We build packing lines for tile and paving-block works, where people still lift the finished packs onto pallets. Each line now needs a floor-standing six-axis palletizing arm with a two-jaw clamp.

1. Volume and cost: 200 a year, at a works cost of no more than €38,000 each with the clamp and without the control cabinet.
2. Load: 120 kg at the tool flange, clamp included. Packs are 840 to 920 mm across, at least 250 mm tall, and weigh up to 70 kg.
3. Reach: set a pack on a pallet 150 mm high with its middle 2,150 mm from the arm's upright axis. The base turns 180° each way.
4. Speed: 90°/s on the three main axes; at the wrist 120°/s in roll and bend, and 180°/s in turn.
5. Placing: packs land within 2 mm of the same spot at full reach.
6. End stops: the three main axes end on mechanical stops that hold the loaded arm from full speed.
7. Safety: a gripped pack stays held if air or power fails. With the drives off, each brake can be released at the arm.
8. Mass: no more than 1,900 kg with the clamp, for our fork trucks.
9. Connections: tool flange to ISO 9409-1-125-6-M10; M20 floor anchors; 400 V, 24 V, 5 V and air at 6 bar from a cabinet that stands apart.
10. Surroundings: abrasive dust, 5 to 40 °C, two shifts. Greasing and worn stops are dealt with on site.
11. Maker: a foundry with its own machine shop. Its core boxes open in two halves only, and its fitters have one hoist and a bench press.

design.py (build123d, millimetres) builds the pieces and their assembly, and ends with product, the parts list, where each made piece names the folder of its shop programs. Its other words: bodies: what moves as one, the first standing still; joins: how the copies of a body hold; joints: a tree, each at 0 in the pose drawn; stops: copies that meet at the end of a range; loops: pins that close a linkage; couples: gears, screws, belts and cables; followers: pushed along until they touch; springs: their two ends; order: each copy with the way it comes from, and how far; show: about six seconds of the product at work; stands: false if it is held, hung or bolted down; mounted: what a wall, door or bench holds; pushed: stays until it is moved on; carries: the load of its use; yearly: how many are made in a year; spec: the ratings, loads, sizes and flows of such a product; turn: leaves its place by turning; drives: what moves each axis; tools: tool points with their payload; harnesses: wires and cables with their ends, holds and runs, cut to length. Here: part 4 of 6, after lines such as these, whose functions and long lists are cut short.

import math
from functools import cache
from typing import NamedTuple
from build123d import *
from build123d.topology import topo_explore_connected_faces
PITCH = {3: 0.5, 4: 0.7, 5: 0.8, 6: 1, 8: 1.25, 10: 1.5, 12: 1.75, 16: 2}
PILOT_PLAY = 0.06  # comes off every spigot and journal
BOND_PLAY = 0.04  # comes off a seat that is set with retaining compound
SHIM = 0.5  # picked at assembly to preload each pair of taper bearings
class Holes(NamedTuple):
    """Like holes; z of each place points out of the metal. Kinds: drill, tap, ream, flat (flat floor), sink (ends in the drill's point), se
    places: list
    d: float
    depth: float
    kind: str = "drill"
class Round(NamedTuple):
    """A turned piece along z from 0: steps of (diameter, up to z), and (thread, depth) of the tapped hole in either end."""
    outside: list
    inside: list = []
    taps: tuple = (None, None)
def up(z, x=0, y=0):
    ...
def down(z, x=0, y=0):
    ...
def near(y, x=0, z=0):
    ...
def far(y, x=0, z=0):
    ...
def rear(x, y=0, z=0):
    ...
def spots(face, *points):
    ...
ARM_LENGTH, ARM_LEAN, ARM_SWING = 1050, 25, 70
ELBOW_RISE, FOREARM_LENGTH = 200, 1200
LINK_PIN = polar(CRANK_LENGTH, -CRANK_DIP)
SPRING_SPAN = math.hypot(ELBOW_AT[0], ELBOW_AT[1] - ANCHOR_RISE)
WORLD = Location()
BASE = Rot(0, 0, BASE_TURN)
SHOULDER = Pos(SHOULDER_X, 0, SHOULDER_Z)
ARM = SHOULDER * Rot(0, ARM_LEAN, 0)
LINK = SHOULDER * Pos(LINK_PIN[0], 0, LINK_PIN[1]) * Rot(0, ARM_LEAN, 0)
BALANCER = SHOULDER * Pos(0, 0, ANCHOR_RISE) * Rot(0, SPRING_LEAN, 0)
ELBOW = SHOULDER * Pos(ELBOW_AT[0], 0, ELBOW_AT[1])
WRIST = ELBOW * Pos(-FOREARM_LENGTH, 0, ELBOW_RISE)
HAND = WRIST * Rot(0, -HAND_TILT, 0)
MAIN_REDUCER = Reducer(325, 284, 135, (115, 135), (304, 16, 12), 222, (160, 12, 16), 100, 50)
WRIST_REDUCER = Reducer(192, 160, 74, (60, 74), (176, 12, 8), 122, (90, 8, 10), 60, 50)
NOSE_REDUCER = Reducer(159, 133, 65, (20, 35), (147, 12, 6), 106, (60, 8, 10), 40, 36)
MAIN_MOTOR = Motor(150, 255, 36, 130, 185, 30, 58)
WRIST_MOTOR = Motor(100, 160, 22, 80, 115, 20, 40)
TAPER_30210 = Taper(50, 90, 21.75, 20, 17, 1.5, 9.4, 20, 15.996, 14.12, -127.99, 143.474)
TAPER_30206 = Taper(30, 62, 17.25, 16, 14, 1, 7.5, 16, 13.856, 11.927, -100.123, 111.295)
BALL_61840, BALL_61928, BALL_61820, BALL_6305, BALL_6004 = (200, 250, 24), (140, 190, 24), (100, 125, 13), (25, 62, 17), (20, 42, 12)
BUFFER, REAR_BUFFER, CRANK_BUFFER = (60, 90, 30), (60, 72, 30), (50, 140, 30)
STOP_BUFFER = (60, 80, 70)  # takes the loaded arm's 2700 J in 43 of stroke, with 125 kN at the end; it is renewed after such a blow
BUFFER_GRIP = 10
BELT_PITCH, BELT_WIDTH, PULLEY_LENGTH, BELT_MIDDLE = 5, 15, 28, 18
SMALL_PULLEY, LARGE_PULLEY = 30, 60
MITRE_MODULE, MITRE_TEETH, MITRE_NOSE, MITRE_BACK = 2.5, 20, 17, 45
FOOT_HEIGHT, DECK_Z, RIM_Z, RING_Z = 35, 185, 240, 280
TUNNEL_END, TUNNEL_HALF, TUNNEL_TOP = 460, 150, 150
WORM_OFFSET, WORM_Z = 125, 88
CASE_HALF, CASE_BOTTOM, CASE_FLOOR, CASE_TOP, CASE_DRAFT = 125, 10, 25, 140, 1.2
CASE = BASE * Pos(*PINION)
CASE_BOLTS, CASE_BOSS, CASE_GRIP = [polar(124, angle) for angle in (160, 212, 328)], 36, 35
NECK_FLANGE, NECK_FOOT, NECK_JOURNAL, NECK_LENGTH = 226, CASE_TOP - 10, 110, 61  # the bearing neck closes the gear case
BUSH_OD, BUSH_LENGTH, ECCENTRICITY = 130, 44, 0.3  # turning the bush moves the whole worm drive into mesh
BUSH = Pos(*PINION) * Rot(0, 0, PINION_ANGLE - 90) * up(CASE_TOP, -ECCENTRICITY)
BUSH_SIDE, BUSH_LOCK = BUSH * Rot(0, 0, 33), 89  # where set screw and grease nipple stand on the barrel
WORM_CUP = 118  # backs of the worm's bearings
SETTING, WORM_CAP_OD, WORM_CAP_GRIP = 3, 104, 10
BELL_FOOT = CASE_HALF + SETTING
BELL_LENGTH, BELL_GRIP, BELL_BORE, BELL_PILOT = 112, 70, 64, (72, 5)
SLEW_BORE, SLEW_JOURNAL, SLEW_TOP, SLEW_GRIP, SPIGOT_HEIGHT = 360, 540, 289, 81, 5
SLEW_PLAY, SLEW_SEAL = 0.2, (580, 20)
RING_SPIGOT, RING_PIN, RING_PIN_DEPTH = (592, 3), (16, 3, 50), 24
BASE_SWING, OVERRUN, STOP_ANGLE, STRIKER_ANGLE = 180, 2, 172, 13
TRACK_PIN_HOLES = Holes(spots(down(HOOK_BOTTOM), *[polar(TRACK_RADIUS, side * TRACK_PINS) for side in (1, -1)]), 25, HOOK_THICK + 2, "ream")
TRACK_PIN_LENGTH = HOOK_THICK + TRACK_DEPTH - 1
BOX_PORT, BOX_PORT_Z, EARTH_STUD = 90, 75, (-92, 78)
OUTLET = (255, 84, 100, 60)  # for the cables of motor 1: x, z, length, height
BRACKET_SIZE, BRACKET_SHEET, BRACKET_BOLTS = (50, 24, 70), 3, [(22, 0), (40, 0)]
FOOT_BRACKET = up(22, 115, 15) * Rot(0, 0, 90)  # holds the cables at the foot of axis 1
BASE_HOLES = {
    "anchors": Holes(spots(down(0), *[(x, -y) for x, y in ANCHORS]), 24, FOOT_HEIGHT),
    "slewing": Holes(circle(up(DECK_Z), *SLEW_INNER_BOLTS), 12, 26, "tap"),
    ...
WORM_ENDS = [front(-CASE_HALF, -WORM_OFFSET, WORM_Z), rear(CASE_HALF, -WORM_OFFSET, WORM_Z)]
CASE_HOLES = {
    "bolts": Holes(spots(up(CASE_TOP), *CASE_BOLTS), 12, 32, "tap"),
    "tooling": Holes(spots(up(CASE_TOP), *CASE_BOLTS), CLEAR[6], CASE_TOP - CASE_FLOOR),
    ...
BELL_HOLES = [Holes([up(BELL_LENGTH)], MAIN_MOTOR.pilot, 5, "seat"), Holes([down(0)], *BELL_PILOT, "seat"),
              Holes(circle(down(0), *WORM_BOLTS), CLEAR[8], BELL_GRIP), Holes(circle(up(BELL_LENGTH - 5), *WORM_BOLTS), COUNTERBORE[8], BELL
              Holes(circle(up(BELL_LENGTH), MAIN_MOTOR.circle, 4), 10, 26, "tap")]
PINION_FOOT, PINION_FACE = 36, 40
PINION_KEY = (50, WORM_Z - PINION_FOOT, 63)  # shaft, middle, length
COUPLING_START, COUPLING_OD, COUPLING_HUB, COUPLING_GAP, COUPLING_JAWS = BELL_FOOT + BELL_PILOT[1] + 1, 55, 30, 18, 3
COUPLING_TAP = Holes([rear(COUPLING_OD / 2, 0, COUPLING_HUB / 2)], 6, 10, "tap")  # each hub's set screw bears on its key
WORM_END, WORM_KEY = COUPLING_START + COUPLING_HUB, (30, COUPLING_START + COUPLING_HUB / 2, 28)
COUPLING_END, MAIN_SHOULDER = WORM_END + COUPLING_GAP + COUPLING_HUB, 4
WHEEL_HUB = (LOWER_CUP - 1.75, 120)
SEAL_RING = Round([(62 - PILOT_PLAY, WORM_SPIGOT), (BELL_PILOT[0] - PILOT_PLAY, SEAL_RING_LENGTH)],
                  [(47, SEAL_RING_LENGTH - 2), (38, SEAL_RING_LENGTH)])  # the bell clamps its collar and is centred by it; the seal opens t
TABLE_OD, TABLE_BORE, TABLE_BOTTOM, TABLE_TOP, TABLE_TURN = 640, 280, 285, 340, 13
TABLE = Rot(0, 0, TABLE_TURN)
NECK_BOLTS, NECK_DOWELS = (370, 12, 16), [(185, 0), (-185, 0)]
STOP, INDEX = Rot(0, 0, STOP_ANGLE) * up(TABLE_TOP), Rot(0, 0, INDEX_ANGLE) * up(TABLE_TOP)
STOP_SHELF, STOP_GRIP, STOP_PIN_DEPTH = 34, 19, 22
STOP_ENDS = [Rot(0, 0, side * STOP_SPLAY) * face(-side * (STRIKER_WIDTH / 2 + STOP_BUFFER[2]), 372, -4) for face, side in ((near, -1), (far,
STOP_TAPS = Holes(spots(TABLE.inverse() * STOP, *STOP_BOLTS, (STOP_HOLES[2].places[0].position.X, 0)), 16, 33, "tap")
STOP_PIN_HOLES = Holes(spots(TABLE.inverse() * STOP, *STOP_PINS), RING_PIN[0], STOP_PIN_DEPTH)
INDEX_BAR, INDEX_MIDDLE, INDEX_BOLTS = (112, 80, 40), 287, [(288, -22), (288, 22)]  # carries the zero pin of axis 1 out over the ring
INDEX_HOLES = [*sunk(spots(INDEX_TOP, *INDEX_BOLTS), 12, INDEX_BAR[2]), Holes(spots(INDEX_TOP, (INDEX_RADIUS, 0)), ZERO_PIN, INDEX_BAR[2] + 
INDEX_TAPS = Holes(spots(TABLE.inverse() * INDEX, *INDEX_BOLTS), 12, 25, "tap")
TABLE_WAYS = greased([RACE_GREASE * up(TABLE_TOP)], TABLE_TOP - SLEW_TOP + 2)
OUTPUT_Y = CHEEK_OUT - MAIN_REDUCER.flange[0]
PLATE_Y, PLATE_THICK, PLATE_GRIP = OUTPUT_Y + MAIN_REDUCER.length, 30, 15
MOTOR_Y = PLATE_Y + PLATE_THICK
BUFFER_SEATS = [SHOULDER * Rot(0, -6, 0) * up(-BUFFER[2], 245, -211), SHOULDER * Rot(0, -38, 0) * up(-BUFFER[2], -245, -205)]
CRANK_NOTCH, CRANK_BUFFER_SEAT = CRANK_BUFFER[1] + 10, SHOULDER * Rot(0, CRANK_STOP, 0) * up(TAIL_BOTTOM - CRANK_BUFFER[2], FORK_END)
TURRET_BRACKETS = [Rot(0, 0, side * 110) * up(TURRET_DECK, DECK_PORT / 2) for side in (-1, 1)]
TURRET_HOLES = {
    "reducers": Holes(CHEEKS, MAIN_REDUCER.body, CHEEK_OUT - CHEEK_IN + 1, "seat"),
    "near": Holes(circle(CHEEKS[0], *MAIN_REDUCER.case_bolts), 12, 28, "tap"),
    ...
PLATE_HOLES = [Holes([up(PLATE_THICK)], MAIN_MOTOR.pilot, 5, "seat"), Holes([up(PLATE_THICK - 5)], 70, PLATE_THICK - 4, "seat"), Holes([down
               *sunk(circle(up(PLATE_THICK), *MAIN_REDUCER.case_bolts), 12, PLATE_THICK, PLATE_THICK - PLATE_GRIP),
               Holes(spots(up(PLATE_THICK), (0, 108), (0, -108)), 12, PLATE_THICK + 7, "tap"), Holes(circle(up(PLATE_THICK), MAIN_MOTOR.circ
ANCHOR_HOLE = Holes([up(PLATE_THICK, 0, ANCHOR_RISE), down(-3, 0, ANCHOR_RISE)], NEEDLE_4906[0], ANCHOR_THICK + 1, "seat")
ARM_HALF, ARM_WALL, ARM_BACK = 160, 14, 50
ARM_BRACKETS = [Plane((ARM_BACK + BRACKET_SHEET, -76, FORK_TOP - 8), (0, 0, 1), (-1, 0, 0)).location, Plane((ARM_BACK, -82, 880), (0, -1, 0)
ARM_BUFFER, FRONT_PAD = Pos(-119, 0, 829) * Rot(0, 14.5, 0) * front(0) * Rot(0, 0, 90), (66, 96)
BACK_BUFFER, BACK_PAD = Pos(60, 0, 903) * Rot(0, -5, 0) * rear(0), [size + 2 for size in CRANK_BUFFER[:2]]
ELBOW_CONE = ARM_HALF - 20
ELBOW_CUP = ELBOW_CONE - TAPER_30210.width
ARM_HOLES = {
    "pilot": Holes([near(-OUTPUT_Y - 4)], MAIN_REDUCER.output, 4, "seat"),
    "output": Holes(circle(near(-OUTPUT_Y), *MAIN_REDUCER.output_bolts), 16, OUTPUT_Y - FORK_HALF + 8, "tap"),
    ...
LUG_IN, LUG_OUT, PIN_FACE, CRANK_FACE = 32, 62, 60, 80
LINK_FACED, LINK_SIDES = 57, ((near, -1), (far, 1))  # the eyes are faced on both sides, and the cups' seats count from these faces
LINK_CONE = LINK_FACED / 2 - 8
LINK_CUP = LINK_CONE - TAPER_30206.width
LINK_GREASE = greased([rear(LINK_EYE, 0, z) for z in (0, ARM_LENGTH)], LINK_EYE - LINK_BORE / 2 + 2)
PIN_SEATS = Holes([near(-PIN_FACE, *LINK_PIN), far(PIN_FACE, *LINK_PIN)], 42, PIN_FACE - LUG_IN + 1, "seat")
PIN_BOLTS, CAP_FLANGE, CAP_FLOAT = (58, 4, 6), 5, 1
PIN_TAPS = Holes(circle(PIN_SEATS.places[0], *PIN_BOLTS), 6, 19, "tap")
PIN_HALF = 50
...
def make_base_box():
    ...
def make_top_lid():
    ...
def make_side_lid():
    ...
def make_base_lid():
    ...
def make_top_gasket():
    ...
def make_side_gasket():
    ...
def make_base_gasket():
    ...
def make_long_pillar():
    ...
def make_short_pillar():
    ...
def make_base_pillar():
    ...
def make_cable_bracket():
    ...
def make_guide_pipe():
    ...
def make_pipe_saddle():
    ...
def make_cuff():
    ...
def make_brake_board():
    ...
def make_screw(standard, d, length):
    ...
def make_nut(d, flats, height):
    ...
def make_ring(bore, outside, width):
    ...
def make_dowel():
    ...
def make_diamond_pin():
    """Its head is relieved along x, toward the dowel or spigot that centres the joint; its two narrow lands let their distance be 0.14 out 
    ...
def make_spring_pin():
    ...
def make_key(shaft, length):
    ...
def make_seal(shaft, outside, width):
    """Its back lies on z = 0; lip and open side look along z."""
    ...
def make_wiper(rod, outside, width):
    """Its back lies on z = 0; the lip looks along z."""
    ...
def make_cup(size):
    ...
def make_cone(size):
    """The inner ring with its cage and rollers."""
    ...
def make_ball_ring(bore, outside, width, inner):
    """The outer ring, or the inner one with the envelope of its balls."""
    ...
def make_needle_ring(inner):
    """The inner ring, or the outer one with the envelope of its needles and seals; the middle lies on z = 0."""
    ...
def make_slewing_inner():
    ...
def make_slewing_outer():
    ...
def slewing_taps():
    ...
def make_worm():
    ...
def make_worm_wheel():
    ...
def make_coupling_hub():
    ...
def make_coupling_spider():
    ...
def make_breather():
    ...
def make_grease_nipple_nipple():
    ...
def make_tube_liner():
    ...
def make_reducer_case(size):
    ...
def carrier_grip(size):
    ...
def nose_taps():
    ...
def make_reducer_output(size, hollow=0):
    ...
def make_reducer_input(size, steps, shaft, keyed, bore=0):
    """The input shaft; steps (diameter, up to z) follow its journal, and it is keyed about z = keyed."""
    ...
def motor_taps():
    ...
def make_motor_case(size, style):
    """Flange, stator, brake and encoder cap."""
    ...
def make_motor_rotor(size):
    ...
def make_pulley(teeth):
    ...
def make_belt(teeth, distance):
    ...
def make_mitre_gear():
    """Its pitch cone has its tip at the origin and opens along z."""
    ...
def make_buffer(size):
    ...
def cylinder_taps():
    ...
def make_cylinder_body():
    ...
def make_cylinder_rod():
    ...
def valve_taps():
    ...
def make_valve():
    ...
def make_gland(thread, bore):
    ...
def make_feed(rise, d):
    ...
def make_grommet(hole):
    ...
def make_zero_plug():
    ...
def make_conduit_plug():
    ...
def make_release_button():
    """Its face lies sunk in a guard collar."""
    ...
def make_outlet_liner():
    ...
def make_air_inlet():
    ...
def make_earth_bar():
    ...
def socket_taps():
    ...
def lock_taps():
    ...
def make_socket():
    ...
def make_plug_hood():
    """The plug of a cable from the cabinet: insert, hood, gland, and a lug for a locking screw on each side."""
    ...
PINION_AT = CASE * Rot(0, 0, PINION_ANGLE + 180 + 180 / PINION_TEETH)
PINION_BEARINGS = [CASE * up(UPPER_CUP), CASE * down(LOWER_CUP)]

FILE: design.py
WORM = CASE * rear(0, -WORM_OFFSET, WORM_Z)
WORM_BEARINGS = [WORM * up(-WORM_CUP), WORM * down(WORM_CUP)]
BELL = WORM * up(BELL_FOOT)
COUPLING_HUBS = [WORM * up(COUPLING_START), WORM * down(COUPLING_END)]
STRIKER_AT = Rot(0, 0, STRIKER_ANGLE)
REDUCER_2, REDUCER_3 = SHOULDER * near(-OUTPUT_Y), SHOULDER * far(OUTPUT_Y)
PLATES = [SHOULDER * near(-PLATE_Y), SHOULDER * far(PLATE_Y)]
LINK_BEARINGS, LINK_CAPS = [[lever * face(side * y, *LINK_PIN) for lever in (SHOULDER, ELBOW) for face, side in LINK_SIDES] for y in (LINK_CUP, LINK_CONE)]
LINK_EYES = [LINK * far(-LINK_NOSE, 0, z) for z in (0, ARM_LENGTH)]
ELBOW_BEARINGS = [ELBOW * near(-ELBOW_CUP), ELBOW * far(ELBOW_CUP)]
PIVOT = ELBOW * near(-ELBOW_CONE)
HANGERS = [BALANCER * up(0, 0, SPRING_Y), BALANCER * down(SPRING_SPAN, 0, SPRING_Y)]
SPRINGS = [HANGERS[0] * up(SPRING_START, x) for x in SPRINGS_X]
LOWER_CUPS, UPPER_CUPS = [[HANGERS[0] * face(z, x) for x in SPRINGS_X] for face, z in zip((up, down), CUP_MOUTHS)]
ANCHOR = PLATES[0] * ANCHOR_HOLE.places[0] * down(ANCHOR_HEAD)
PIVOT_ENDS = [ANCHOR * up(ANCHOR_STACK), PIVOT * up(PIVOT_STACK)]
ROLL = ELBOW * rear(0, 0, ELBOW_RISE)
DRUM = ROLL * up(BARREL_BACK)
INPUT_4 = ROLL * Rot(0, 0, 180 / ROLL_WHEEL)
SLIDES = [WRIST * far(WRIST_FAR, MOTOR_5_X), WRIST * near(WRIST_NEAR, MOTOR_6_X)]
MOTORS = [BELL * down(BELL_LENGTH), SHOULDER * far(-MOTOR_Y) * Rot(0, 0, 180), SHOULDER * near(MOTOR_Y),
          ROLL * down(ROLL_MOTOR, 0, -ROLL_OFFSET) * Rot(0, 0, 90), SLIDES[0] * Rot(0, 0, 90), SLIDES[1] * Rot(0, 0, 180)]
PULLEY_SEAT = WRIST_MOTOR.shaft_length - PULLEY_LENGTH
PULLEYS = [MOTORS[4] * up(PULLEY_SEAT), MOTORS[5] * up(PULLEY_SEAT), HAND * near(WRIST_NEAR - PULLEY_SEAT), WRIST * far(WRIST_FAR + PULLEY_SEAT)]
INPUT_6 = HAND * Rot(0, 0, 180 / MITRE_TEETH)
MITRES = [HAND * near(0), INPUT_6 * down(0)]
CROSS = HAND * near(-MITRE_NOSE - 0.5)
SHAFT_ENDS = {"rotor 4": MOTORS[3] * up(WRIST_MOTOR.shaft_length), "rotor 5": PULLEYS[0] * up(PULLEY_LENGTH), "rotor 6": PULLEYS[1] * up(PULLEY_LENGTH), "cross shaft": PULLEYS[2] * up(PULLEY_LENGTH),
              "input 5": PULLEYS[3] * up(PULLEY_LENGTH), "cross shaft, inner": MITRES[0] * down(MITRE_NOSE), "input 6": MITRES[1] * down(MITRE_NOSE)}
VALVE_AT, CLAMP_AT = TOOL * up(GUIDE_BOTTOM, VALVE_X), TOOL * up(GUIDE_BOTTOM, CLAMP_X)
CYLINDERS = [jaw * near(GUIDE_PLATES_Y[0] + GUIDE_PLATE[1] / 2, 0, ROD_Z) for jaw in JAWS]
ROD_ENDS = [[jaw * far(JAW_Y - ROD_SEAT + JAW_ROD.outside[0][1], x, ROD_Z) for x in (-ROD_X, ROD_X)] for jaw in JAWS]
STRAPS = [jaw * rear(CYLINDER_PLATE[0] / 2, 0, STRAP_Z) for jaw in JAWS]

BOXES = {"base": (BASE * BASE_BOX_AT, BASE_BOX, "ground"), "top": (ELBOW * TOP_BOX_AT, TOP_BOX, "elbow housing"), "side": (ELBOW * SIDE_BOX_AT, SIDE_BOX, "elbow housing")}
PLUG_BOX = BOXES["base"][0]
BRACKETS = [PLUG_BOX * BOX_BRACKET, TURRET_BRACKETS[0], ARM * ARM_BRACKETS[0], ARM * ARM_BRACKETS[1], WRIST * WRIST_BRACKET, TURRET_BRACKETS[1],
            BASE * FOOT_BRACKET, DRUM * DRUM_BRACKET]
LIDS = {box: at * up(size[2] + LID_GAP) for box, (at, size, _) in BOXES.items()}
LID_EARTH = LIDS["base"] * down(0, *LID_STUD)
SADDLES = [ELBOW * TOP_BOX_AT * up(SHEET, x) for x in SADDLES_X]
WALL_STUDS = {box: [BOXES[box][0] * place for place in holes.places] for box, holes in (("top", TOP_STUDS), ("side", SIDE_STUDS))}
GLANDS = [DRUM * up(DRUM_LENGTH), ELBOW * SIDE_BOX_AT * SIDE_GLAND]


def over(frame, holes, grip=0):
    """Places of the screws that go into these holes through so much metal."""
    return [frame * place * Pos(0, 0, grip) for place in (holes.places if isinstance(holes, Holes) else holes)]


CAP, BUTTON, HEXAGON, GRUB = "ISO4762", "ISO7380", "ISO4017", "ISO4026"
SCREW_NAMES = {CAP: "Cap screw", BUTTON: "Button screw", HEXAGON: "Hexagon screw", GRUB: "Set screw"}
# Screws are set with thread locker, and the flanges round oil and grease with sealant
# what it fastens: (standard, thread, length), body, places
FASTENINGS = {
    "gear case": ((CAP, 12, 60), "ground", over(CASE, CASE_HOLES["bolts"], CASE_GRIP)),
    "worm cap": ((CAP, 8, 30), "ground", over(CASE, CASE_HOLES["cap"], SETTING + WORM_CAP_GRIP)),
    **{f"hub {k}": ((GRUB, 6, 8), "rotor 1", over(hub, COUPLING_TAP, key_top(30) + 8 - COUPLING_OD / 2)) for k, hub in enumerate(COUPLING_HUBS, 1)},
    "eccentric bush": ((GRUB, 8, 20), "ground", over(BASE, BASE_HOLES["lock"], (BUSH_OD - PILOT_PLAY) / 2 + 20 - BUSH_LOCK)),
    "bell": ((CAP, 8, 90), "ground", over(CASE, CASE_HOLES["bell"], SETTING + BELL_GRIP)),
    "motor 1": ((CAP, 10, 35), "ground", over(BELL, BELL_HOLES[-1], 18)),
    "oil plugs": ((HEXAGON, 12, 16), "ground", over(CASE, CASE_HOLES["plugs"].places[:1] + CASE_HOLES["drain"].places)),
    "pinion shaft": ((HEXAGON, 12, 25), "pinion", [PINION_BEARINGS[1] * up(TAPER_30210.width + 6)]),
    "slewing bearing": ((CAP, 12, 100), "ground", over(BASE, BASE_HOLES["slewing"], SLEW_GRIP)),
    "notched ring": ((CAP, 12, 45), "ground", over(BASE, BASE_HOLES["ring"], 27)),
    "stop block": ((CAP, 16, 45), "turret", over(TABLE, STOP_TAPS, STOP_GRIP)),
    "stop buffers": ((CAP, 10, 25), "turret", over(STOP, STOP_ENDS, BUFFER_GRIP)),
    "turret": ((CAP, 16, 60), "turret", over(WORLD, TURRET_HOLES["foot"], 34)),
    "turntable": ((CAP, 16, 60), "turret", over(TABLE, slewing_taps(), 34)),
    "index bar": ((CAP, 12, 45), "turret", over(TABLE, INDEX_TAPS, INDEX_BAR[2] - INDEX_HOLES[1].depth)),
    "turret buffers": ((CAP, 10, 25), "turret", over(WORLD, [*BUFFER_SEATS, CRANK_BUFFER_SEAT], BUFFER_GRIP)),
    "arm buffer": ((CAP, 10, 25), "lower arm", over(ARM, ARM_HOLES["buffer"], BUFFER_GRIP)),
    "output 2": ((CAP, 16, 140), "lower arm", over(ARM, ARM_HOLES["output"], carrier_grip(MAIN_REDUCER))),
    "output 3": ((CAP, 16, 200), "crank", over(SHOULDER, CRANK_HOLES[-1], carrier_grip(MAIN_REDUCER) + HUB_LENGTH)),
    "plate 2": ((CAP, 12, 55), "turret", over(WORLD, TURRET_HOLES["near"], 20 + PLATE_GRIP)),
    "plate 3": ((CAP, 12, 55), "turret", over(WORLD, TURRET_HOLES["far"], 20 + PLATE_GRIP)),
    **{f"motor {k}": ((CAP, 10, 35), "turret", over(at, PLATE_HOLES[-1], 18)) for k, at in zip((2, 3), PLATES)},
    **{f"grease plugs {k}": ((HEXAGON, 12, 16), "turret", over(at, PLATE_HOLES[-2])) for k, at in zip((2, 3), PLATES)},
    "counterweight": ((CAP, 16, 60), "crank", over(SHOULDER, WEIGHT_HOLES[0], WEIGHT_GRIP)),
    "lower link pin": ((HEXAGON, 12, 35), "crank", [cap * end for cap, end in zip(LINK_CAPS[:2], CAP_ENDS)]),
    "upper link pin": ((HEXAGON, 12, 35), "elbow housing", [cap * end for cap, end in zip(LINK_CAPS[2:], CAP_ENDS)]),
    "lower link cap": ((CAP, 6, 20), "crank", over(SHOULDER, PIN_TAPS, CAP_FLANGE)),
    "upper link cap": ((CAP, 6, 20), "elbow housing", over(ELBOW, PIN_TAPS, CAP_FLANGE)),
    "elbow cap": ((HEXAGON, 12, 55), "elbow housing", [ELBOW * far(ELBOW_CONE + ELBOW_CAP_LENGTH)]),
    "spring pivot": ((CAP, 6, 20), "elbow housing", over(ELBOW, ELBOW_HOLES["pivot"], 5)),
    "anchor pin": ((HEXAGON, 12, 80), "turret", [ANCHOR * down(0)]),
    "upper hanger": ((CAP, 12, 140), "elbow housing", over(WORLD, PIVOT_ENDS[1:], WASHER_THICK)),
    "cross bolts": ((CAP, 10, 55), "lower hanger", over(HANGERS[0], BOSSES, -LOWER_HANGER_HOLES["heads"].depth)),
    **{f"upper cup {k}": ((CAP, 10, 35), "lower hanger", [cup * down(CUP_DEPTH)]) for k, cup in enumerate(UPPER_CUPS, 1)},
    "lower cups": ((CAP, 6, 35), "upper hanger", [place for cup in LOWER_CUPS for place in spots(cup * down(CUP_DEPTH), *SIDE_RODS)]),
    "grease plugs 4": ((HEXAGON, 12, 16), "elbow housing", over(ELBOW, ELBOW_HOLES["plugs"].places + ELBOW_HOLES["gear plugs"].places)),
    "case 4": ((CAP, 8, 30), "elbow housing", over(ELBOW, ELBOW_HOLES["case"], 14)),
    "output 4": ((CAP, 10, 80), "forearm", over(ROLL * up(ROLL_ROOT), ROLL_SHAFT_HOLES[1], carrier_grip(WRIST_REDUCER))),
    "motor 4": ((CAP, 8, 16), "elbow housing", over(MOTORS[3], motor_taps(), 6)),
    "drum plate": ((CAP, 8, 20), "elbow housing", over(ELBOW, ELBOW_HOLES["plate"], 6)),
    "drum": ((BUTTON, 6, 12), "elbow housing", over(DRUM, DRUM_SCREWS, DRUM_SHEET)),
    "forearm root": ((CAP, 10, 35), "forearm", over(ROLL * up(ROLL_ROOT), ROLL_SHAFT_HOLES[0], 20)),
    "wrist": ((CAP, 8, 30), "forearm", over(WRIST, WRIST_HOLES["tube"], 16)),
    "case 5": ((CAP, 8, 30), "forearm", over(WRIST, WRIST_HOLES["case"], 14)),
    "output 5": ((CAP, 10, 80), "hand", over(HAND, HAND_HOLES["output"], carrier_grip(WRIST_REDUCER))),
    **{f"motor {k}": ((CAP, 8, 20), "forearm", over(MOTORS[k - 1], motor_taps(), SLIDE_PLATE[2])) for k in (5, 6)},
    **{f"plate {k}": ((CAP, 8, 20), "forearm", over(WRIST, WRIST_HOLES[f"plate {k}"], SLIDE_PLATE[2])) for k in (5, 6)},
    **{cover: ((CAP, 6, 35), "forearm", over(WRIST, WRIST_HOLES[cover], COVER_GRIP)) for cover in ("near cover", "far cover")},
    "hatch": ((BUTTON, 6, 14), "forearm", over(WRIST, WRIST_HOLES["hatch"], HATCH_LIFT + HATCH[2])),
    "trunnion": ((CAP, 8, 55), "hand", over(HAND, HAND_HOLES["trunnion"], 40)),
    "case 6": ((CAP, 6, 25), "hand", over(HAND, HAND_HOLES["case"], 15)),
    "grease plug 6": ((HEXAGON, 12, 16), "hand", over(HAND, HAND_HOLES["plug"])),
    "mitre plugs": ((HEXAGON, 12, 16), "hand", over(HAND, HAND_HOLES["mitre plugs"])),
    "tool flange": ((CAP, 10, 30), "tool", over(HAND * up(-TURN_OUTPUT), nose_taps(), FLANGE_GRIP)),
    **{f"end of {shaft}": ((BUTTON, 8, 16), shaft.split(",")[0], [end * up(2)]) for shaft, end in SHAFT_ENDS.items()},
    "clamp head": ((CAP, 10, 40), "tool", over(TOOL, TOOL_FLANGE_HOLES[-1], HEAD_SEAT)),
    "guide plates": ((CAP, 8, 25), "tool", over(TOOL, HEAD_HOLES[-1], -8)),
    "valve plate": ((CAP, 8, 20), "tool", [jaw * down(GUIDE_BOTTOM - VALVE_SHEET, side * GUIDE_BOLTS_X, GUIDE_PLATES_Y[1]) for jaw, side in zip(JAWS, (-1, 1))]),
    "straps": ((BUTTON, 8, 20), "tool", [strap * up(STRAP[2], side * GUIDE_PLATES_Y[0]) for strap in STRAPS for side in (-1, 1)]),
    "valve": ((CAP, 6, 16), "tool", over(VALVE_AT, valve_taps(), VALVE_SHEET) + over(CLAMP_AT, CLAMP_HOLES[1], VALVE_SHEET)),
    "base box": ((BUTTON, 8, 16), "ground", over(BASE, BASE_HOLES["box"], SHEET)),
    "earth stud": ((BUTTON, 6, 12), "ground", over(BASE, BASE_HOLES["earth"], SHEET + 0.7)),
    "top box": ((BUTTON, 6, 12), "elbow housing", over(ELBOW, ELBOW_HOLES["top box"], SHEET)),
    "side box": ((BUTTON, 6, 12), "elbow housing", over(ELBOW, ELBOW_HOLES["side box"], SHEET)),
    **{f"{box} studs": ((BUTTON, 6, 12), "elbow housing", places) for box, places in WALL_STUDS.items()},
    "lid stud": ((BUTTON, 6, 12), "ground", [LID_EARTH * down(-LID)]),
    **{f"{box} lid": ((BUTTON, 6, 12), body, over(LIDS[box], pillars(size), LID)) for box, (_, size, body) in BOXES.items()},
    "saddles": ((CAP, 6, 35), "elbow housing", over(ELBOW, ELBOW_HOLES["saddles"], SHEET + SADDLE_GRIP)),
    "pipe": ((CAP, 8, 20), "elbow housing", over(WORLD, SADDLES, PIPE_Z - SHEET + PIPE_OD / 2 + 20)),
    "cuff": ((CAP, 3, 6), "elbow housing", over(PIPE, PIPE_HOLE, 3)),
    "sockets": ((CAP, 4, 8), "ground", [place for socket in SOCKETS for place in over(PLUG_BOX * socket, socket_taps(), SHEET)]),
    "hoods": ((CAP, 6, 16), "ground", [place for socket in SOCKETS for place in over(PLUG_BOX * socket, lock_taps(), HOOD_LUGS[2])]),
    "earth bar": ((CAP, 4, 8), "ground", over(PLUG_BOX * EARTH_BAR_AT, EARTH_TAPS, SHEET)),
    "board posts": ((CAP, 3, 6), "ground", [PLUG_BOX * BOARD_AT * post * down(-BOARD_LIFT - SHEET) for post in BOARD_POSTS]),
    "board": ((CAP, 3, 6), "ground", over(PLUG_BOX * BOARD_AT, BOARD_POSTS, 1.6)),
    "box bracket": ((BUTTON, 6, 12), "ground", spots(BRACKETS[0] * down(-SHEET), *BRACKET_BOLTS)),
    "foot bracket": ((BUTTON, 6, 12), "ground", over(BASE, BASE_HOLES["bracket"], BRACKET_SHEET)),
    "drum bracket": ((BUTTON, 6, 12), "elbow housing", over(DRUM, DRUM_PLATE_HOLES[-2], BRACKET_SHEET)),
    "turret bracket": ((BUTTON, 6, 12), "turret", over(WORLD, TURRET_HOLES["bracket"], BRACKET_SHEET)),
    **{bracket: ((BUTTON, 6, 12), "lower arm", over(ARM, ARM_HOLES[bracket], BRACKET_SHEET)) for bracket in ("lower bracket", "upper bracket")},
    "wrist bracket": ((BUTTON, 6, 12), "forearm", over(WRIST, WRIST_HOLES["bracket"], BRACKET_SHEET)),
}
for jaw, at, cylinder, rod_ends in zip(("near jaw", "far jaw"), JAWS, CYLINDERS, ROD_ENDS):
    FASTENINGS |= {
        f"{jaw} cylinder": ((CAP, 10, 35), "tool", over(cylinder, cylinder_taps(), GUIDE_PLATE[1])),
        f"{jaw} bar": ((CAP, 10, 25), jaw, over(at, BAR_HOLES[0], -11)),
        f"{jaw} piston": ((CAP, 12, 45), jaw, over(at, BAR_HOLES[2], -13)),
        f"{jaw} stops": ((CAP, 10, 20), jaw, over(WORLD, rod_ends, 2.5)),
        f"{jaw} beam": ((CAP, 8, 55), jaw, [at * far(JAW_Y + GRIP_PLATE[1], x, BEAM_ROWS[0]) for x in BEAM_BOLTS]),
    }
FASTENINGS |= {
    "fingers": ((CAP, 8, 25), "near jaw", over(TOOL, BAR_HOLES[-1], FINGER[1])),
    "finger pads": ((BUTTON, 8, 20), "near jaw", [TOOL * near(JAW_Y - FINGER[1], x, z) for x in FINGERS_X for z in PAD_BOLTS]),
}
# The seals of the elbow and of the link's eyes have their lips outward: they keep dust out, and lift to let spent grease pass
NIPPLES = [*over(BASE, BASE_HOLES["nipple"], 0.5), *over(TABLE, TABLE_WAYS[-1]), *over(ARM, ARM_HOLES["nipple"]), *over(LINK, LINK_GREASE[-1]),
           *over(HANGERS[0], LOWER_HANGER_HOLES["nipple"]), *over(HANGERS[1], UPPER_HANGER_HOLES["nipple"])]
DOWELS = over(ROLL * up(ROLL_ROOT), ROLL_SHAFT_HOLES[2], -12) + over(WRIST, WRIST_HOLES["dowel"], -12) + [up(TABLE_TOP - 12, *NECK_DOWELS[0])]
DIAMOND_PINS = [up(TABLE_TOP - 12, *NECK_DOWELS[1]), TOOL * down(12, TOOL_BOLTS[0] / 2)]


def screws(*size):
    screw = make_screw(*size)
    return [place * screw for kind, _, places in FASTENINGS.values() if kind == size for place in places]


def at_each(places, piece):
    return [place * piece for place in places]


if __name__ == "__main__":
    assembly = Compound(children=[
        BASE * make_base(),  # Base-1
        BASE * make_notched_ring(),  # Notched ring-1
        *at_each(over(BASE, BASE_HOLES["ring pins"], -RING_PIN_DEPTH), make_spring_pin()),  # Ring pin
        STOP * make_stop_block(),  # Stop block-1
        *at_each(over(STOP, STOP_ENDS), make_buffer(STOP_BUFFER)),  # Stop buffer
        *at_each(over(TABLE, STOP_PIN_HOLES, -STOP_PIN_DEPTH) + over(SHOULDER, WEIGHT_HOLES[1], -WEIGHT_PIN_DEPTH), make_spring_pin()),  # Shear pin
        STRIKER_AT * make_striker(),  # Striker-1
        *at_each(over(STRIKER_AT, TRACK_PIN_HOLES, -TRACK_PIN_LENGTH), make_track_pin()),  # Track pin
        CASE * make_gear_case(),  # Gear case-1
        BELL * make_motor_bell(),  # Motor bell-1
        WORM * make_worm(),  # Worm-1
        WORM * key_place(*WORM_KEY) * make_key(30, WORM_KEY[2]),  # Worm key-1
        PINION_AT * make_worm_wheel(),  # Worm wheel-1
        WORM * down(-WORM_CUP - SHIM) * make_worm_cap(),  # Worm cap-1
        WORM * up(WORM_CUP) * make_seal_ring(),  # Seal ring-1
        WORM * down(WORM_CUP + SEAL_RING.inside[0][1]) * make_seal(30, 47, 7),  # Worm seal-1
        *at_each(over(CASE, WORM_ENDS), make_setting_ring()),  # Setting ring
        *at_each(COUPLING_HUBS, make_coupling_hub()),  # Coupling hub
        WORM * up(COUPLING_END) * make_hub_spacer(),  # Hub spacer-1
        WORM * up(WORM_END) * make_coupling_spider(),  # Coupling spider-1
        CASE * CASE_HOLES["plugs"].places[1] * make_breather(),  # Breather-1
        CASE * up(NECK_FOOT) * make_bearing_neck(),  # Bearing neck-1
        BASE * BUSH * make_eccentric_bush(),  # Eccentric bush-1
        *at_each(NIPPLES, make_grease_nipple_nipple()),  # Grease nipple
        PINION_AT * up(PINION_FOOT) * make_pinion_shaft(),  # Pinion shaft-1
        PINION_AT * up(PINION_FOOT) * key_place(*PINION_KEY) * make_key(50, PINION_KEY[2]),  # Wheel key-1
        CASE * up(WHEEL_HUB[1] + SHIM) * make_wheel_spacer(),  # Wheel spacer-1
        *at_each([CASE * down(NECK_FOOT + 10), CASE * down(NECK_FOOT + NECK_LENGTH)], make_seal(62, 90, 10)),  # Pinion seal
        PINION_BEARINGS[1] * up(TAPER_30210.width) * make_end_washer(),  # End washer-1
        CASE * up(CASE_BOTTOM) * turned(Round([(90.5, 10)], [(0, 2), (84, 10)])),  # Sealing cap-1
        *at_each(PINION_BEARINGS + ELBOW_BEARINGS, make_cup(TAPER_30210)),  # Cup 30210
        *at_each(PINION_BEARINGS + ELBOW_BEARINGS, make_cone(TAPER_30210)),  # Cone 30210
        *at_each(WORM_BEARINGS + LINK_BEARINGS, make_cup(TAPER_30206)),  # Cup 30206
        *at_each(WORM_BEARINGS + LINK_BEARINGS, make_cone(TAPER_30206)),  # Cone 30206
        BASE * make_slewing_inner(),  # Slewing inner ring-1
        TABLE * make_slewing_outer(),  # Slewing gear ring-1
        BASE * down(RING_Z) * make_seal(SLEW_JOURNAL - SLEW_PLAY, *SLEW_SEAL),  # Slewing seal-1
        TABLE * make_turntable(),  # Turntable-1
        INDEX * make_index_bar(),  # Index bar-1
        WORLD * make_turret(),  # Turret-1

        *at_each(DOWELS, make_dowel()),  # Dowel
        *at_each(DIAMOND_PINS, make_diamond_pin()),  # Diamond pin
        *at_each([BUFFER_SEATS[1], ARM * ARM_BUFFER], make_buffer(BUFFER)),  # Buffer
        BUFFER_SEATS[0] * make_buffer(REAR_BUFFER),  # Rear buffer-1
        *at_each([CRANK_BUFFER_SEAT, ARM * BACK_BUFFER], make_buffer(CRANK_BUFFER)),  # Crank buffer
        *at_each([REDUCER_2, REDUCER_3], make_reducer_case(MAIN_REDUCER)),  # Main reducer case
        *at_each([ARM * near(-OUTPUT_Y), REDUCER_3], make_reducer_output(MAIN_REDUCER)),  # Main reducer output
        *at_each([REDUCER_2 * Rot(0, 0, 180), REDUCER_3], make_reducer_input(MAIN_REDUCER, [(50, 155)], MAIN_MOTOR.shaft, 130)),  # Main reducer input
        PLATES[0] * make_anchor_plate(),  # Anchor plate-1
        PLATES[1] * make_motor_plate(),  # Motor plate-1
        *at_each([at * down(16) for at in PLATES], make_seal(50, 70, 8)),  # Input seal
        *at_each(MOTORS[0:3:2], make_motor_case(MAIN_MOTOR, "stepped")),  # Main motor
        MOTORS[1] * make_motor_case(MAIN_MOTOR, "shoulder"),  # Shoulder motor-1
        *at_each(MOTORS[:3], make_motor_rotor(MAIN_MOTOR)),  # Main rotor
        ARM * make_lower_arm(),  # Lower arm-1
        SHOULDER * make_crank(),  # Crank-1
        SHOULDER * far(CRANK_FACE - 4) * make_crank_hub(),  # Crank hub-1
        SHOULDER * far(OUTPUT_Y - 28) * make_ball_ring(*BALL_61840, False),  # Outer ring 61840-1
        SHOULDER * far(OUTPUT_Y - 28) * make_ball_ring(*BALL_61840, True),  # Inner ring 61840-1
        SHOULDER * make_counterweight(),  # Counterweight-1
        LINK * make_link(),  # Link-1
        *at_each([LINK * far(-PIN_HALF, 0, z) for z in (0, ARM_LENGTH)], make_link_pin()),  # Link pin
        *at_each(LINK_CAPS[::2], make_locating_cap()),  # Locating cap
        *at_each(LINK_CAPS[1::2], make_link_cap()),  # Link cap
        *at_each([cap * up(1) for cap in LINK_CAPS], make_seal(PIN_SEATS.d - PILOT_PLAY, 62, 7)),  # Link seal
        *at_each(over(WORLD, LINK_EYES, SHIM), make_link_spacer()),  # Link spacer
        *at_each(LINK_EYES, make_ring(30.2, 41.8, SHIM)),  # Shim 30
        *at_each([WORM * down(-WORM_CUP), CASE * up(WHEEL_HUB[1]), ELBOW * far(ELBOW_NOSE - SHIM)], make_ring(50.2, 61.8, SHIM)),  # Shim 50
        ANCHOR * make_anchor_pin(),  # Anchor pin-1
        PIVOT * make_spring_pivot(),  # Spring pivot-1
        *at_each(PIVOT_ENDS, make_hanger_washer()),  # Hanger washer
        PLATES[0] * ANCHOR_HOLE.places[1] * make_ring(30.2, 41.8, HANGER_STEP),  # Support ring-1
        PIVOT_ENDS[0] * up(WASHER_THICK) * make_nut(12, 18, 10.8),  # Nut M12-1
        HANGERS[0] * make_lower_hanger(),  # Lower hanger-1
        HANGERS[1] * make_upper_hanger(),  # Upper hanger-1
        *at_each([at * near(0) for at in HANGERS], make_needle_ring(False)),  # Outer ring 4906
        *at_each([at * near(0) for at in HANGERS], make_needle_ring(True)),  # Inner ring 4906
        *at_each([HANGERS[0] * up(BOSS_Z - ROD_EYE, x) for x in SPRINGS_X], make_centre_rod()),  # Centre rod
        *at_each(over(HANGERS[1], UPPER_HANGER_HOLES["rods"], -ROD_THREAD), make_side_rod()),  # Side rod
        *at_each(LOWER_CUPS, make_lower_cup()),  # Lower cup
        *at_each(UPPER_CUPS, make_upper_cup()),  # Upper cup
        *at_each(over(WORLD, LOWER_CUPS, CUP_DEPTH + ROD_INSET), make_ring(*CENTRE_BUSH)),  # Centre bush
        *at_each([cup * face for cup in LOWER_CUPS for face in (down(CUP_DEPTH + ROD_WIPER[2]), up(CUP_LENGTH - ROD_WIPER[2]))], make_wiper(*ROD_WIPER)),  # Centre wiper
        *at_each([place for cup in UPPER_CUPS for place in over(cup, UPPER_CUP_HOLES, ROD_INSET - CUP_FLOOR)], make_ring(SIDE_BUSH[0] + 0.1, *SIDE_BUSH[1:])),  # Side bush
        *at_each([place for cup in UPPER_CUPS for face in (down(CUP_DEPTH + SIDE_WIPER[2]), up(CUP_LENGTH - SIDE_WIPER[2])) for place in spots(cup * face, *SIDE_RODS)], make_wiper(*SIDE_WIPER)),  # Side wiper
        *at_each(SPRINGS, make_spring()),  # Spring
        ELBOW * far(-ELBOW_HALF) * make_elbow_shaft(),  # Elbow shaft-1
        *at_each([ELBOW * near(11 - ARM_HALF), ELBOW * far(ARM_HALF - 11)], make_seal(70 - PILOT_PLAY, 90, 10)),  # Elbow seal
        ELBOW * far(ELBOW_CONE) * make_elbow_cap(),  # Elbow cap-1
        ELBOW * make_elbow_housing(),  # Elbow housing-1
        ROLL * up(BARREL_FRONT + 16) * make_ball_ring(*BALL_61928, False),  # Outer ring 61928-1
        ROLL * up(BARREL_FRONT + 16) * make_ball_ring(*BALL_61928, True),  # Inner ring 61928-1
        ROLL * up(BARREL_FRONT + 1) * make_seal(140, 190, 14),  # Roll seal-1
        ROLL * up(ROLL_ROOT) * make_roll_shaft(),  # Roll shaft-1
        ROLL * up(CABLE_TUBE_START) * make_cable_tube(),  # Cable tube-1
        *at_each([ROLL * up(CABLE_TUBE_START), ROLL * down(CABLE_TUBE_START + CABLE_TUBE_LENGTH)], make_tube_liner()),  # Tube liner
        ROLL * up(ROLL_OUTPUT) * make_reducer_case(WRIST_REDUCER),  # Roll reducer case-1
        ROLL * up(ROLL_OUTPUT) * make_reducer_output(WRIST_REDUCER, WRIST_REDUCER.input - 1),  # Roll reducer output-1
        INPUT_4 * up(ROLL_OUTPUT) * make_reducer_input(WRIST_REDUCER, [(50, 76), (58, 109), (50 - BOND_PLAY, 129)], 50, 119, 38),  # Roll reducer input-1
        INPUT_4 * up(ROLL_GEARS) * make_roll_wheel(),  # Roll wheel-1
        MOTORS[3] * down(WRIST_MOTOR.shaft_length) * make_roll_pinion(),  # Roll pinion-1
        DRUM * make_drum_plate(),  # Drum plate-1
        DRUM * down(DRUM_PLATE - 1) * make_seal(35, 47, 7),  # Tube seal-1
        DRUM * make_drum(),  # Drum-1
        *at_each(MOTORS[3:], make_motor_case(WRIST_MOTOR, "wrist")),  # Wrist motor
        *at_each(MOTORS[3:], make_motor_rotor(WRIST_MOTOR)),  # Wrist rotor
        ROLL * down(ROLL_ROOT + 4) * make_root_flange(),  # Root flange-1
        ROLL * down(ROLL_ROOT - 8) * make_forearm_tube(),  # Forearm tube-1
        WRIST * rear(WRIST_BACK - 4) * make_wrist_flange(),  # Wrist flange-1
        WRIST * make_wrist_housing(),  # Wrist housing-1
        WRIST * WRIST_HOLES["zero"].places[0] * make_zero_plug(),  # Zero plug-1
        WRIST * near(WRIST_NEAR) * make_near_cover(),  # Near cover-1
        WRIST * far(WRIST_FAR) * make_far_cover(),  # Far cover-1
        WRIST * HATCH_AT * up(HATCH_LIFT) * make_wrist_hatch(),  # Wrist hatch-1
        WRIST * HATCH_AT * up(HATCH_LIFT - GASKET) * make_hatch_gasket(),  # Hatch gasket-1
        *at_each(SLIDES, make_slide_plate()),  # Slide plate
        WRIST * far(BEND_OUTPUT) * make_reducer_case(WRIST_REDUCER),  # Bend reducer case-1
        HAND * far(BEND_OUTPUT) * make_reducer_output(WRIST_REDUCER),  # Bend reducer output-1
        WRIST * far(BEND_OUTPUT) * make_reducer_input(WRIST_REDUCER, [(50, 70), (25, 72), (20, 99.5)], 20, 86),  # Bend reducer input-1
        *at_each(PULLEYS[:3], make_pulley(SMALL_PULLEY)),  # Small pulley
        PULLEYS[3] * make_pulley(LARGE_PULLEY),  # Large pulley-1
        PULLEYS[3] * up(BELT_MIDDLE) * make_belt(LARGE_PULLEY, MOTOR_5_X),  # Bend belt-1
        WRIST * near(WRIST_NEAR - PULLEY_SEAT - BELT_MIDDLE) * make_belt(SMALL_PULLEY, MOTOR_6_X),  # Turn belt-1
        *at_each(SHAFT_ENDS.values(), make_ring(8.4, 24, 2)),  # Washer M8
        HAND * make_hand(),  # Hand-1
        HAND * near(-MITRE_BACK) * make_trunnion(),  # Trunnion-1
        WRIST * far(WRIST_NEAR) * make_ball_ring(*BALL_61820, False),  # Outer ring 61820-1
        WRIST * far(WRIST_NEAR) * make_ball_ring(*BALL_61820, True),  # Inner ring 61820-1
        CROSS * make_cross_shaft(),  # Cross shaft-1
        HAND * far(-MITRE_BACK - BALL_6004[2] - 9) * make_seal(25, 36, 7),  # Cross seal-1
        *at_each([CROSS * key_place(*key) for key in CROSS_KEYS], make_key(20, 20)),  # Cross shaft key
        *at_each([HAND * near(-MITRE_BACK), HAND * far(-TRUNNION_END)], make_ball_ring(*BALL_6004, False)),  # Outer ring 6004
        *at_each([HAND * near(-MITRE_BACK), HAND * far(-TRUNNION_END)], make_ball_ring(*BALL_6004, True)),  # Inner ring 6004
        *at_each(MITRES, make_mitre_gear()),  # Mitre gear
        HAND * up(108 - TURN_OUTPUT) * make_ball_ring(*BALL_6305, False),  # Outer ring 6305-1
        HAND * up(108 - TURN_OUTPUT) * make_ball_ring(*BALL_6305, True),  # Inner ring 6305-1
        HAND * up(-TURN_OUTPUT) * make_reducer_case(NOSE_REDUCER),  # Turn reducer case-1
        HAND * up(-TURN_OUTPUT) * make_reducer_output(NOSE_REDUCER),  # Turn reducer output-1
        INPUT_6 * up(-TURN_OUTPUT) * make_reducer_input(NOSE_REDUCER, [(36, 66), (30, 108), (25, 135), (20, 162.5)], 20, 149),  # Turn reducer input-1
        TOOL * make_tool_flange(),  # Tool flange-1
        TOOL * make_clamp_head(),  # Clamp head-1
        *at_each([jaw * Pos(0, GUIDE_PLATES_Y[0]) for jaw in JAWS], make_cylinder_plate()),  # Cylinder plate
        *at_each([jaw * Pos(0, GUIDE_PLATES_Y[1]) for jaw in JAWS], make_guide_plate()),  # Guide plate
        *at_each(STRAPS, make_tie_strap()),  # Tie strap
        *at_each([jaw * Pos(0, JAW_Y) for jaw in JAWS], make_grip_plate()),  # Grip plate
        *at_each([jaw * Pos(0, JAW_Y + GRIP_PLATE[1]) for jaw in JAWS], make_jaw_lining()),  # Jaw lining
        *at_each([jaw * near(y + ROD_BUSH / 2, x, ROD_Z) for jaw in JAWS for y in GUIDE_PLATES_Y for x in (-ROD_X, ROD_X)], make_ring(20, 26, ROD_BUSH)),  # Guide bush
        *at_each([jaw * face(y + side * ROD_BUSH / 2, x, ROD_Z) for jaw in JAWS for y in GUIDE_PLATES_Y for face, side in LINK_SIDES for x in (-ROD_X, ROD_X)], make_wiper(*ROD_WIPER)),  # Guide wiper
        *at_each([jaw * far(JAW_Y - ROD_SEAT, x, ROD_Z) for jaw in JAWS for x in (-ROD_X, ROD_X)], make_jaw_rod()),  # Jaw rod
        *at_each(ROD_ENDS[0] + ROD_ENDS[1], make_ring(10.5, 30, 2.5)),  # Washer M10
        *at_each(CYLINDERS, make_cylinder_body()),  # Air cylinder
        *at_each(CYLINDERS, make_cylinder_rod()),  # Piston rod
        *at_each(JAWS, make_jaw_bar()),  # Jaw bar
        *at_each([jaw * Pos(x, 0) for jaw, x in zip(JAWS, BEAMS_X)], make_jaw_beam()),  # Jaw beam
        *at_each([TOOL * Pos(x, JAW_Y - FINGER[1]) for x in FINGERS_X], make_finger()),  # Finger
        *at_each([TOOL * Pos(x, JAW_Y) for x in FINGERS_X], make_finger_pad()),  # Finger pad
        TOOL * up(GUIDE_BOTTOM - VALVE_SHEET) * make_valve_plate(),  # Valve plate-1
        VALVE_AT * make_valve(),  # Valve island-1
        CLAMP_AT * make_conduit_block(),  # Conduit block-1
        CLAMP_AT * CLAMP_HOLES[-1].places[0] * make_conduit_plug(),  # Conduit plug-1
        PLUG_BOX * make_base_box(),  # Base box-1
        LIDS["base"] * make_base_lid(),  # Base lid-1
        LIDS["base"] * up(-GASKET) * make_base_gasket(),  # Base gasket-1
        ELBOW * TOP_BOX_AT * make_top_box(),  # Top box-1
        LIDS["top"] * make_top_lid(),  # Top lid-1
        LIDS["top"] * up(-GASKET) * make_top_gasket(),  # Top gasket-1
        ELBOW * SIDE_BOX_AT * make_side_box(),  # Side box-1
        LIDS["side"] * make_side_lid(),  # Side lid-1
        LIDS["side"] * up(-GASKET) * make_side_gasket(),  # Side gasket-1
        *at_each(over(PLUG_BOX, pillars(BASE_BOX, SHEET + BEND)), make_base_pillar()),  # Base pillar
        *at_each(over(ELBOW * TOP_BOX_AT, pillars(TOP_BOX, SHEET + BEND)), make_long_pillar()),  # Long pillar
        *at_each(over(ELBOW * SIDE_BOX_AT, pillars(SIDE_BOX, SHEET + BEND)), make_short_pillar()),  # Short pillar
        *at_each(over(ELBOW, FEEDS[:2]), make_feed(FEED_RISE[0], 22)),  # Signal elbow
        ELBOW * FEEDS[2] * make_feed(FEED_RISE[2], 12),  # Air elbow-1
        *at_each([ELBOW * feed * down(-SHEET) for feed in FEEDS] + [PLUG_BOX * AIR_INLET * down(-SHEET)], make_nut(16, 22, 5)),  # Locknut M16
        GLANDS[0] * make_gland(40, 19),  # Drum gland-1
        GLANDS[0] * down(-SHEET) * make_nut(40, 46, 6),  # Locknut M40-1
        GLANDS[1] * make_gland(25, 13),  # Side gland-1
        GLANDS[1] * down(-SHEET) * make_nut(25, 31, 5),  # Locknut M25-1
        PIPE * make_guide_pipe(),  # Guide pipe-1
        *at_each(SADDLES, make_pipe_saddle()),  # Pipe saddle
        PIPE_END * up(-CUFF_LAP) * make_cuff(),  # Cuff-1
        *at_each(over(PLUG_BOX, SOCKETS), make_socket()),  # Socket
        *at_each(over(PLUG_BOX, SOCKETS), make_plug_hood()),  # Plug hood
        PLUG_BOX * EARTH_BAR_AT * make_earth_bar(),  # Earth bar-1
        PLUG_BOX * AIR_INLET * make_air_inlet(),  # Air inlet-1
        *at_each(over(PLUG_BOX * BOARD_AT, BOARD_POSTS, -BOARD_LIFT), make_nut(3, 5.5, BOARD_LIFT)),  # Board post
        PLUG_BOX * BOARD_AT * make_brake_board(),  # Brake board-1
        *at_each(BRACKETS, make_cable_bracket()),  # Cable bracket
        *at_each(spots(BRACKETS[0] * up(BRACKET_SHEET), *BRACKET_BOLTS) + [LID_EARTH * up(0.7)] + [stud * down(-SHEET) for studs in WALL_STUDS.values() for stud in studs], make_nut(6, 10, 5.2)),  # Nut M6
        *at_each(over(BASE, BASE_HOLES["earth"], SHEET) + [LID_EARTH], make_ring(6.4, 11, 0.7)),  # Earth lock washer
        *at_each(over(PLUG_BOX, BUTTONS), make_release_button()),  # Release button
        *at_each([PLUG_BOX * button * down(-SHEET) for button in BUTTONS], make_nut(BUTTON_THREAD, 22, 3)),  # Button nut
        ELBOW * TOP_BOX_AT * TOP_BOX_HOLES[1].places[0] * up(-SHEET) * make_grommet(PIPE_PORT),  # Pipe grommet-1
        *at_each(over(ELBOW * TOP_BOX_AT, TOP_BOX_HOLES[2], -SHEET), make_grommet(FEED_PORT)),  # Feed grommet
        BASE * rear(TUNNEL_END, 0, BOX_PORT_Z) * make_grommet(BOX_PORT),  # Port grommet-1
        BASE * near(-TUNNEL_HALF, *OUTLET[:2]) * make_outlet_liner(),  # Outlet liner-1
        *screws(GRUB, 6, 8),  # Set screw M6x8
        *screws(GRUB, 8, 20),  # Set screw M8x20
        *screws(HEXAGON, 12, 16),  # Hexagon screw M12x16
        *screws(HEXAGON, 12, 25),  # Hexagon screw M12x25
        *screws(HEXAGON, 12, 35),  # Hexagon screw M12x35
        *screws(HEXAGON, 12, 55),  # Hexagon screw M12x55
        *screws(HEXAGON, 12, 80),  # Hexagon screw M12x80
        *screws(CAP, 3, 6),  # Cap screw M3x6
        *screws(CAP, 4, 8),  # Cap screw M4x8
        *screws(CAP, 6, 16),  # Cap screw M6x16
        *screws(CAP, 6, 20),  # Cap screw M6x20
        *screws(CAP, 6, 25),  # Cap screw M6x25
        *screws(CAP, 6, 35),  # Cap screw M6x35
        *screws(CAP, 8, 16),  # Cap screw M8x16
        *screws(CAP, 8, 20),  # Cap screw M8x20
        *screws(CAP, 8, 25),  # Cap screw M8x25
        *screws(CAP, 8, 30),  # Cap screw M8x30
        *screws(CAP, 8, 55),  # Cap screw M8x55
        *screws(CAP, 8, 90),  # Cap screw M8x90
        *screws(CAP, 10, 20),  # Cap screw M10x20
        *screws(CAP, 10, 25),  # Cap screw M10x25
        *screws(CAP, 10, 30),  # Cap screw M10x30
        *screws(CAP, 10, 35),  # Cap screw M10x35
        *screws(CAP, 10, 40),  # Cap screw M10x40
        *screws(CAP, 10, 55),  # Cap screw M10x55
        *screws(CAP, 10, 80),  # Cap screw M10x80
        *screws(CAP, 12, 45),  # Cap screw M12x45
        *screws(CAP, 12, 55),  # Cap screw M12x55
        *screws(CAP, 12, 60),  # Cap screw M12x60
        *screws(CAP, 12, 100),  # Cap screw M12x100
        *screws(CAP, 12, 140),  # Cap screw M12x140
        *screws(CAP, 16, 45),  # Cap screw M16x45
        *screws(CAP, 16, 60),  # Cap screw M16x60
        *screws(CAP, 16, 140),  # Cap screw M16x140
        *screws(CAP, 16, 200),  # Cap screw M16x200
        *screws(BUTTON, 6, 12),  # Button screw M6x12
        *screws(BUTTON, 6, 14),  # Button screw M6x14
        *screws(BUTTON, 8, 16),  # Button screw M8x16
        *screws(BUTTON, 8, 20),  # Button screw M8x20
    ])


# ---------------------------------------------------------------- product
RED, STEEL, GREY = "#dc2a22 paint", "blackened steel", "#8b8a84 paint"
UP, DOWN, NEAR, FAR, FRONT, REAR = (0, 0, 1), (0, 0, -1), (0, -1, 0), (0, 1, 0), (-1, 0, 0), (1, 0, 0)


def point(frame, *at):
    return [round(v, 3) for v in (frame * Pos(*(at or (0, 0, 0)))).position]


def way(frame, along=UP):
    return [round(v, 6) for v in (frame * Pos(*along)).position - frame.position]


def copies(name, *numbers):
    return [f"{name}-{k}" for k in numbers]


def one(*names):
    return [f"{name}-1" for name in names]


def screw_name(size):
    return f"{SCREW_NAMES[size[0]]} M{size[1]}x{size[2]}"


def screw_copies(key):
    size, _, places = FASTENINGS[key]
    before = sum(len(FASTENINGS[other][2]) for other in list(FASTENINGS)[:list(FASTENINGS).index(key)] if FASTENINGS[other][0] == size)
    return copies(screw_name(size), *range(before + 1, before + len(places) + 1))


def made(material, finish, *names):
    return {name: {"folder": name.lower().replace(" ", "_"), "material": material, "finish": finish} for name in names}


def bought(name, material, finish, grams=None, *threads):
    return {"bought": name, "material": material, "finish": finish, **({"grams": grams} if grams else {}), **({"threads": sum(threads, [])} if threads else {})}


def tapped(holes):
    return [{"male": False, "d": holes.d, "pitch": PITCH[holes.d], "from": point(place), "to": point(place, 0, 0, -holes.depth)} for place in holes.places]


def end_tap(z, d=8, depth=20):
    return tapped(Holes([up(z)], d, depth))


def threaded(male, d, z, pitch=1.5):
    return [{"male": male, "d": d, "pitch": pitch, "from": [0, 0, 0], "to": [0, 0, z]}]


def reducer(name, title, grams, finish="steel", output=(), shaft=()):
    return {f"{name} reducer case": bought(title, "ductile iron", finish, round(0.43 * grams)), f"{name} reducer output": bought(title, "alloy steel 42CrMo4", "steel", round(0.54 * grams), *output),
            f"{name} reducer input": bought(title, "alloy steel 42CrMo4", "steel", None, *shaft)}


MAIN_SERVO = "AC servo motor 150 square, 400 V, 5 kW, 23 N m, 69 N m peak, 2100 rpm, 3000 at most, 10 A, with 24 V brake, thermal protector and absolute encoder"
WRIST_SERVO = "AC servo motor 100 square, 400 V, 1.8 kW, 4.8 N m, 14.4 N m peak, 3600 rpm, 4 A, with 24 V brake, thermal protector and absolute encoder"
WORM_SET, SLEWING = "duplex worm reducer set, centres 125, 25 to 1, bronze rim on an iron hub", "sealed, preloaded double-row slewing bearing 360 x 570 x 104, ground outer gear module 5, 112 teeth"
CYLINDER = f"compact air cylinder ISO 21287 {CYLINDER_BORE} x {STROKE}, with 45 mm piston rod extension, rod tapped M12, with push-in elbows and a changeover piston switch 24 V"
PIECES = {
    **made("cast iron", RED, "Base", "Gear case", "Motor bell"),
    **made("ductile iron", RED, "Notched ring", "Turret", "Anchor plate", "Motor plate", "Lower arm", "Crank", "Hand"),
    **made("aluminium A356", RED, "Elbow housing", "Wrist housing", "Near cover", "Far cover", "Clamp head"),
    **made("structural steel S355", RED, "Turntable", "Striker"),
    **made("ductile iron", RED, "Stop block", "Link", "Lower hanger", "Upper hanger"),
    **made("structural steel S355", RED, "Forearm tube", "Root flange", "Wrist flange"),
    **made("mild steel S235", RED, "Index bar", "Jaw beam", "Guide pipe", "Long pillar", "Short pillar"),
    **made("mild steel S235", GREY, "Base pillar"),
    **made("steel DC01", RED, "Drum", "Wrist hatch", "Top box", "Top lid", "Side box", "Side lid"),
    **made("steel DC01", GREY, "Base box", "Base lid"),
    **made("mild steel S235", "zinc steel", "Slide plate", "Tie strap", "Grip plate", "Valve plate", "Cable bracket"),
    **made("structural steel S355", "zinc steel", "Finger"),
    **made("rubber NR", "black rubber", "Jaw lining"),
    **made("steel C45", STEEL, "Centre rod", "Side rod"),
    **made("steel C45", RED, "Worm cap", "Link cap", "Anchor pin", "Spring pivot", "Elbow cap", "Roll shaft"),
    **made("steel C45", STEEL, "Cable tube", "Seal ring", "Bearing neck", "Eccentric bush", "Link spacer", "Wheel spacer", "End washer", "Crank hub", "Elbow shaft", "Trunnion", "Cross shaft", "Jaw rod"),
    **made("alloy steel 42CrMo4", STEEL, "Pinion shaft", "Link pin", "Roll wheel", "Roll pinion"),
    **made("alloy steel 42CrMo4", "zinc steel", "Tool flange"),
    **made("aluminium 6061-T6", "aluminium", "Drum plate", "Guide plate", "Cylinder plate", "Pipe saddle", "Jaw bar", "Finger pad", "Conduit block"),
    **made("foam", "black foam", "Top gasket", "Side gasket", "Base gasket", "Hatch gasket"),
    **made("spring steel", RED, "Spring"),
    **made("acetal (POM)", "dark grey plastic", "Cuff"),
    **made("FR4", "green plastic", "Brake board"),
    **made("mild steel S235", STEEL, "Setting ring", "Hub spacer"),

    **made("steel C45", RED, "Locating cap", "Hanger washer", "Lower cup", "Upper cup"),
    **made("alloy steel 42CrMo4", STEEL, "Track pin"),
    **made("cast iron", RED, "Counterweight"),
    "Main motor": bought(MAIN_SERVO, "aluminium", "#55565c paint", 18000),
    "Shoulder motor": bought(MAIN_SERVO, "aluminium", "#70777c paint", 18000),
    "Main rotor": bought(MAIN_SERVO, "steel", "steel", 6000),
    "Wrist motor": bought(WRIST_SERVO, "aluminium", "#70777c paint", 4900, tapped(motor_taps())),
    "Wrist rotor": bought(WRIST_SERVO, "steel", "steel", 1400, end_tap(39.5)),
    **reducer("Main", "cycloidal reducer 325, 192.75 to 1, 4900 N m, with main bearings and seal", 57000, RED),
    **reducer("Roll", "cycloidal reducer 192, hollow, 81 to 1, 784 N m, with main bearings", 9300),
    **reducer("Bend", "cycloidal reducer 192, sealed, 81 to 1, 784 N m, with main bearings", 9500, RED, shaft=[end_tap(99.5)]),
    **reducer("Turn", "cycloidal reducer 159, sealed, 105 to 1, 412 N m, with main bearings", 6500, STEEL, [tapped(nose_taps())], [end_tap(162.5)]),
    "Worm": bought(WORM_SET, "case-hardening steel 16MnCr5", "ground steel", 2900),
    "Worm wheel": bought(WORM_SET, "phosphor bronze", "bronze", 8000),
    "Slewing inner ring": bought(SLEWING, "alloy steel 42CrMo4", "steel", 43000),
    "Slewing gear ring": bought(SLEWING, "alloy steel 42CrMo4", "steel", 55000, tapped(slewing_taps())),
    **{f"{ring} {number}": bought(f"taper roller bearing {number}, {size[0]} x {size[1]} x {size[2]}", "bearing steel 100Cr6", "ground steel", round(share * grams))
       for number, size, grams in ((30210, TAPER_30210, 540), (30206, TAPER_30206, 230)) for ring, share in (("Cup", 0.33), ("Cone", 0.67))},
    **{f"{ring} ring {number}": bought(f"ball bearing {number} 2RS, {size[0]} x {size[1]} x {size[2]}", "bearing steel 100Cr6", "ground steel", grams / 2)
       for number, size, grams in ((61840, BALL_61840, 2700), (61928, BALL_61928, 1700), (61820, BALL_61820, 310), (6305, BALL_6305, 230), (6004, BALL_6004, 68)) for ring in ("Outer", "Inner")},
    **{f"{ring} ring 4906": bought("sealed needle roller bearing NA 4906 2RS, 30 x 47 x 18, with grease groove and hole, 23 kN, 32 kN static", "bearing steel 100Cr6", "ground steel", grams)
       for ring, grams in (("Outer", 82), ("Inner", 35))},
    **{f"{name} seal": bought(f"shaft seal {size} NBR", "rubber NBR", "black rubber")
       for name, size in (("Worm", "30 x 47 x 7"), ("Pinion", "62 x 90 x 10"), ("Slewing", "540 x 580 x 20"), ("Input", "50 x 70 x 8"), ("Link", "42 x 62 x 7"), ("Elbow", "70 x 90 x 10"),
                          ("Roll", "140 x 190 x 14"), ("Tube", "35 x 47 x 7"), ("Cross", "25 x 36 x 7"))},
    "Coupling hub": bought("hub of a backlash-free jaw coupling 55, bore 30 H7, 30 long, keyway, tapped for a set screw", "steel C45", "steel", None, tapped(COUPLING_TAP)),
    "Coupling spider": bought("spider of a backlash-free jaw coupling 55, 98 Shore A, 60 N m", "TPU", "#c0281e plastic"),
    "Breather": bought("breather plug M12 with filter and dipstick", "brass", "brass", 35, threaded(True, 12, -12, PITCH[12])),
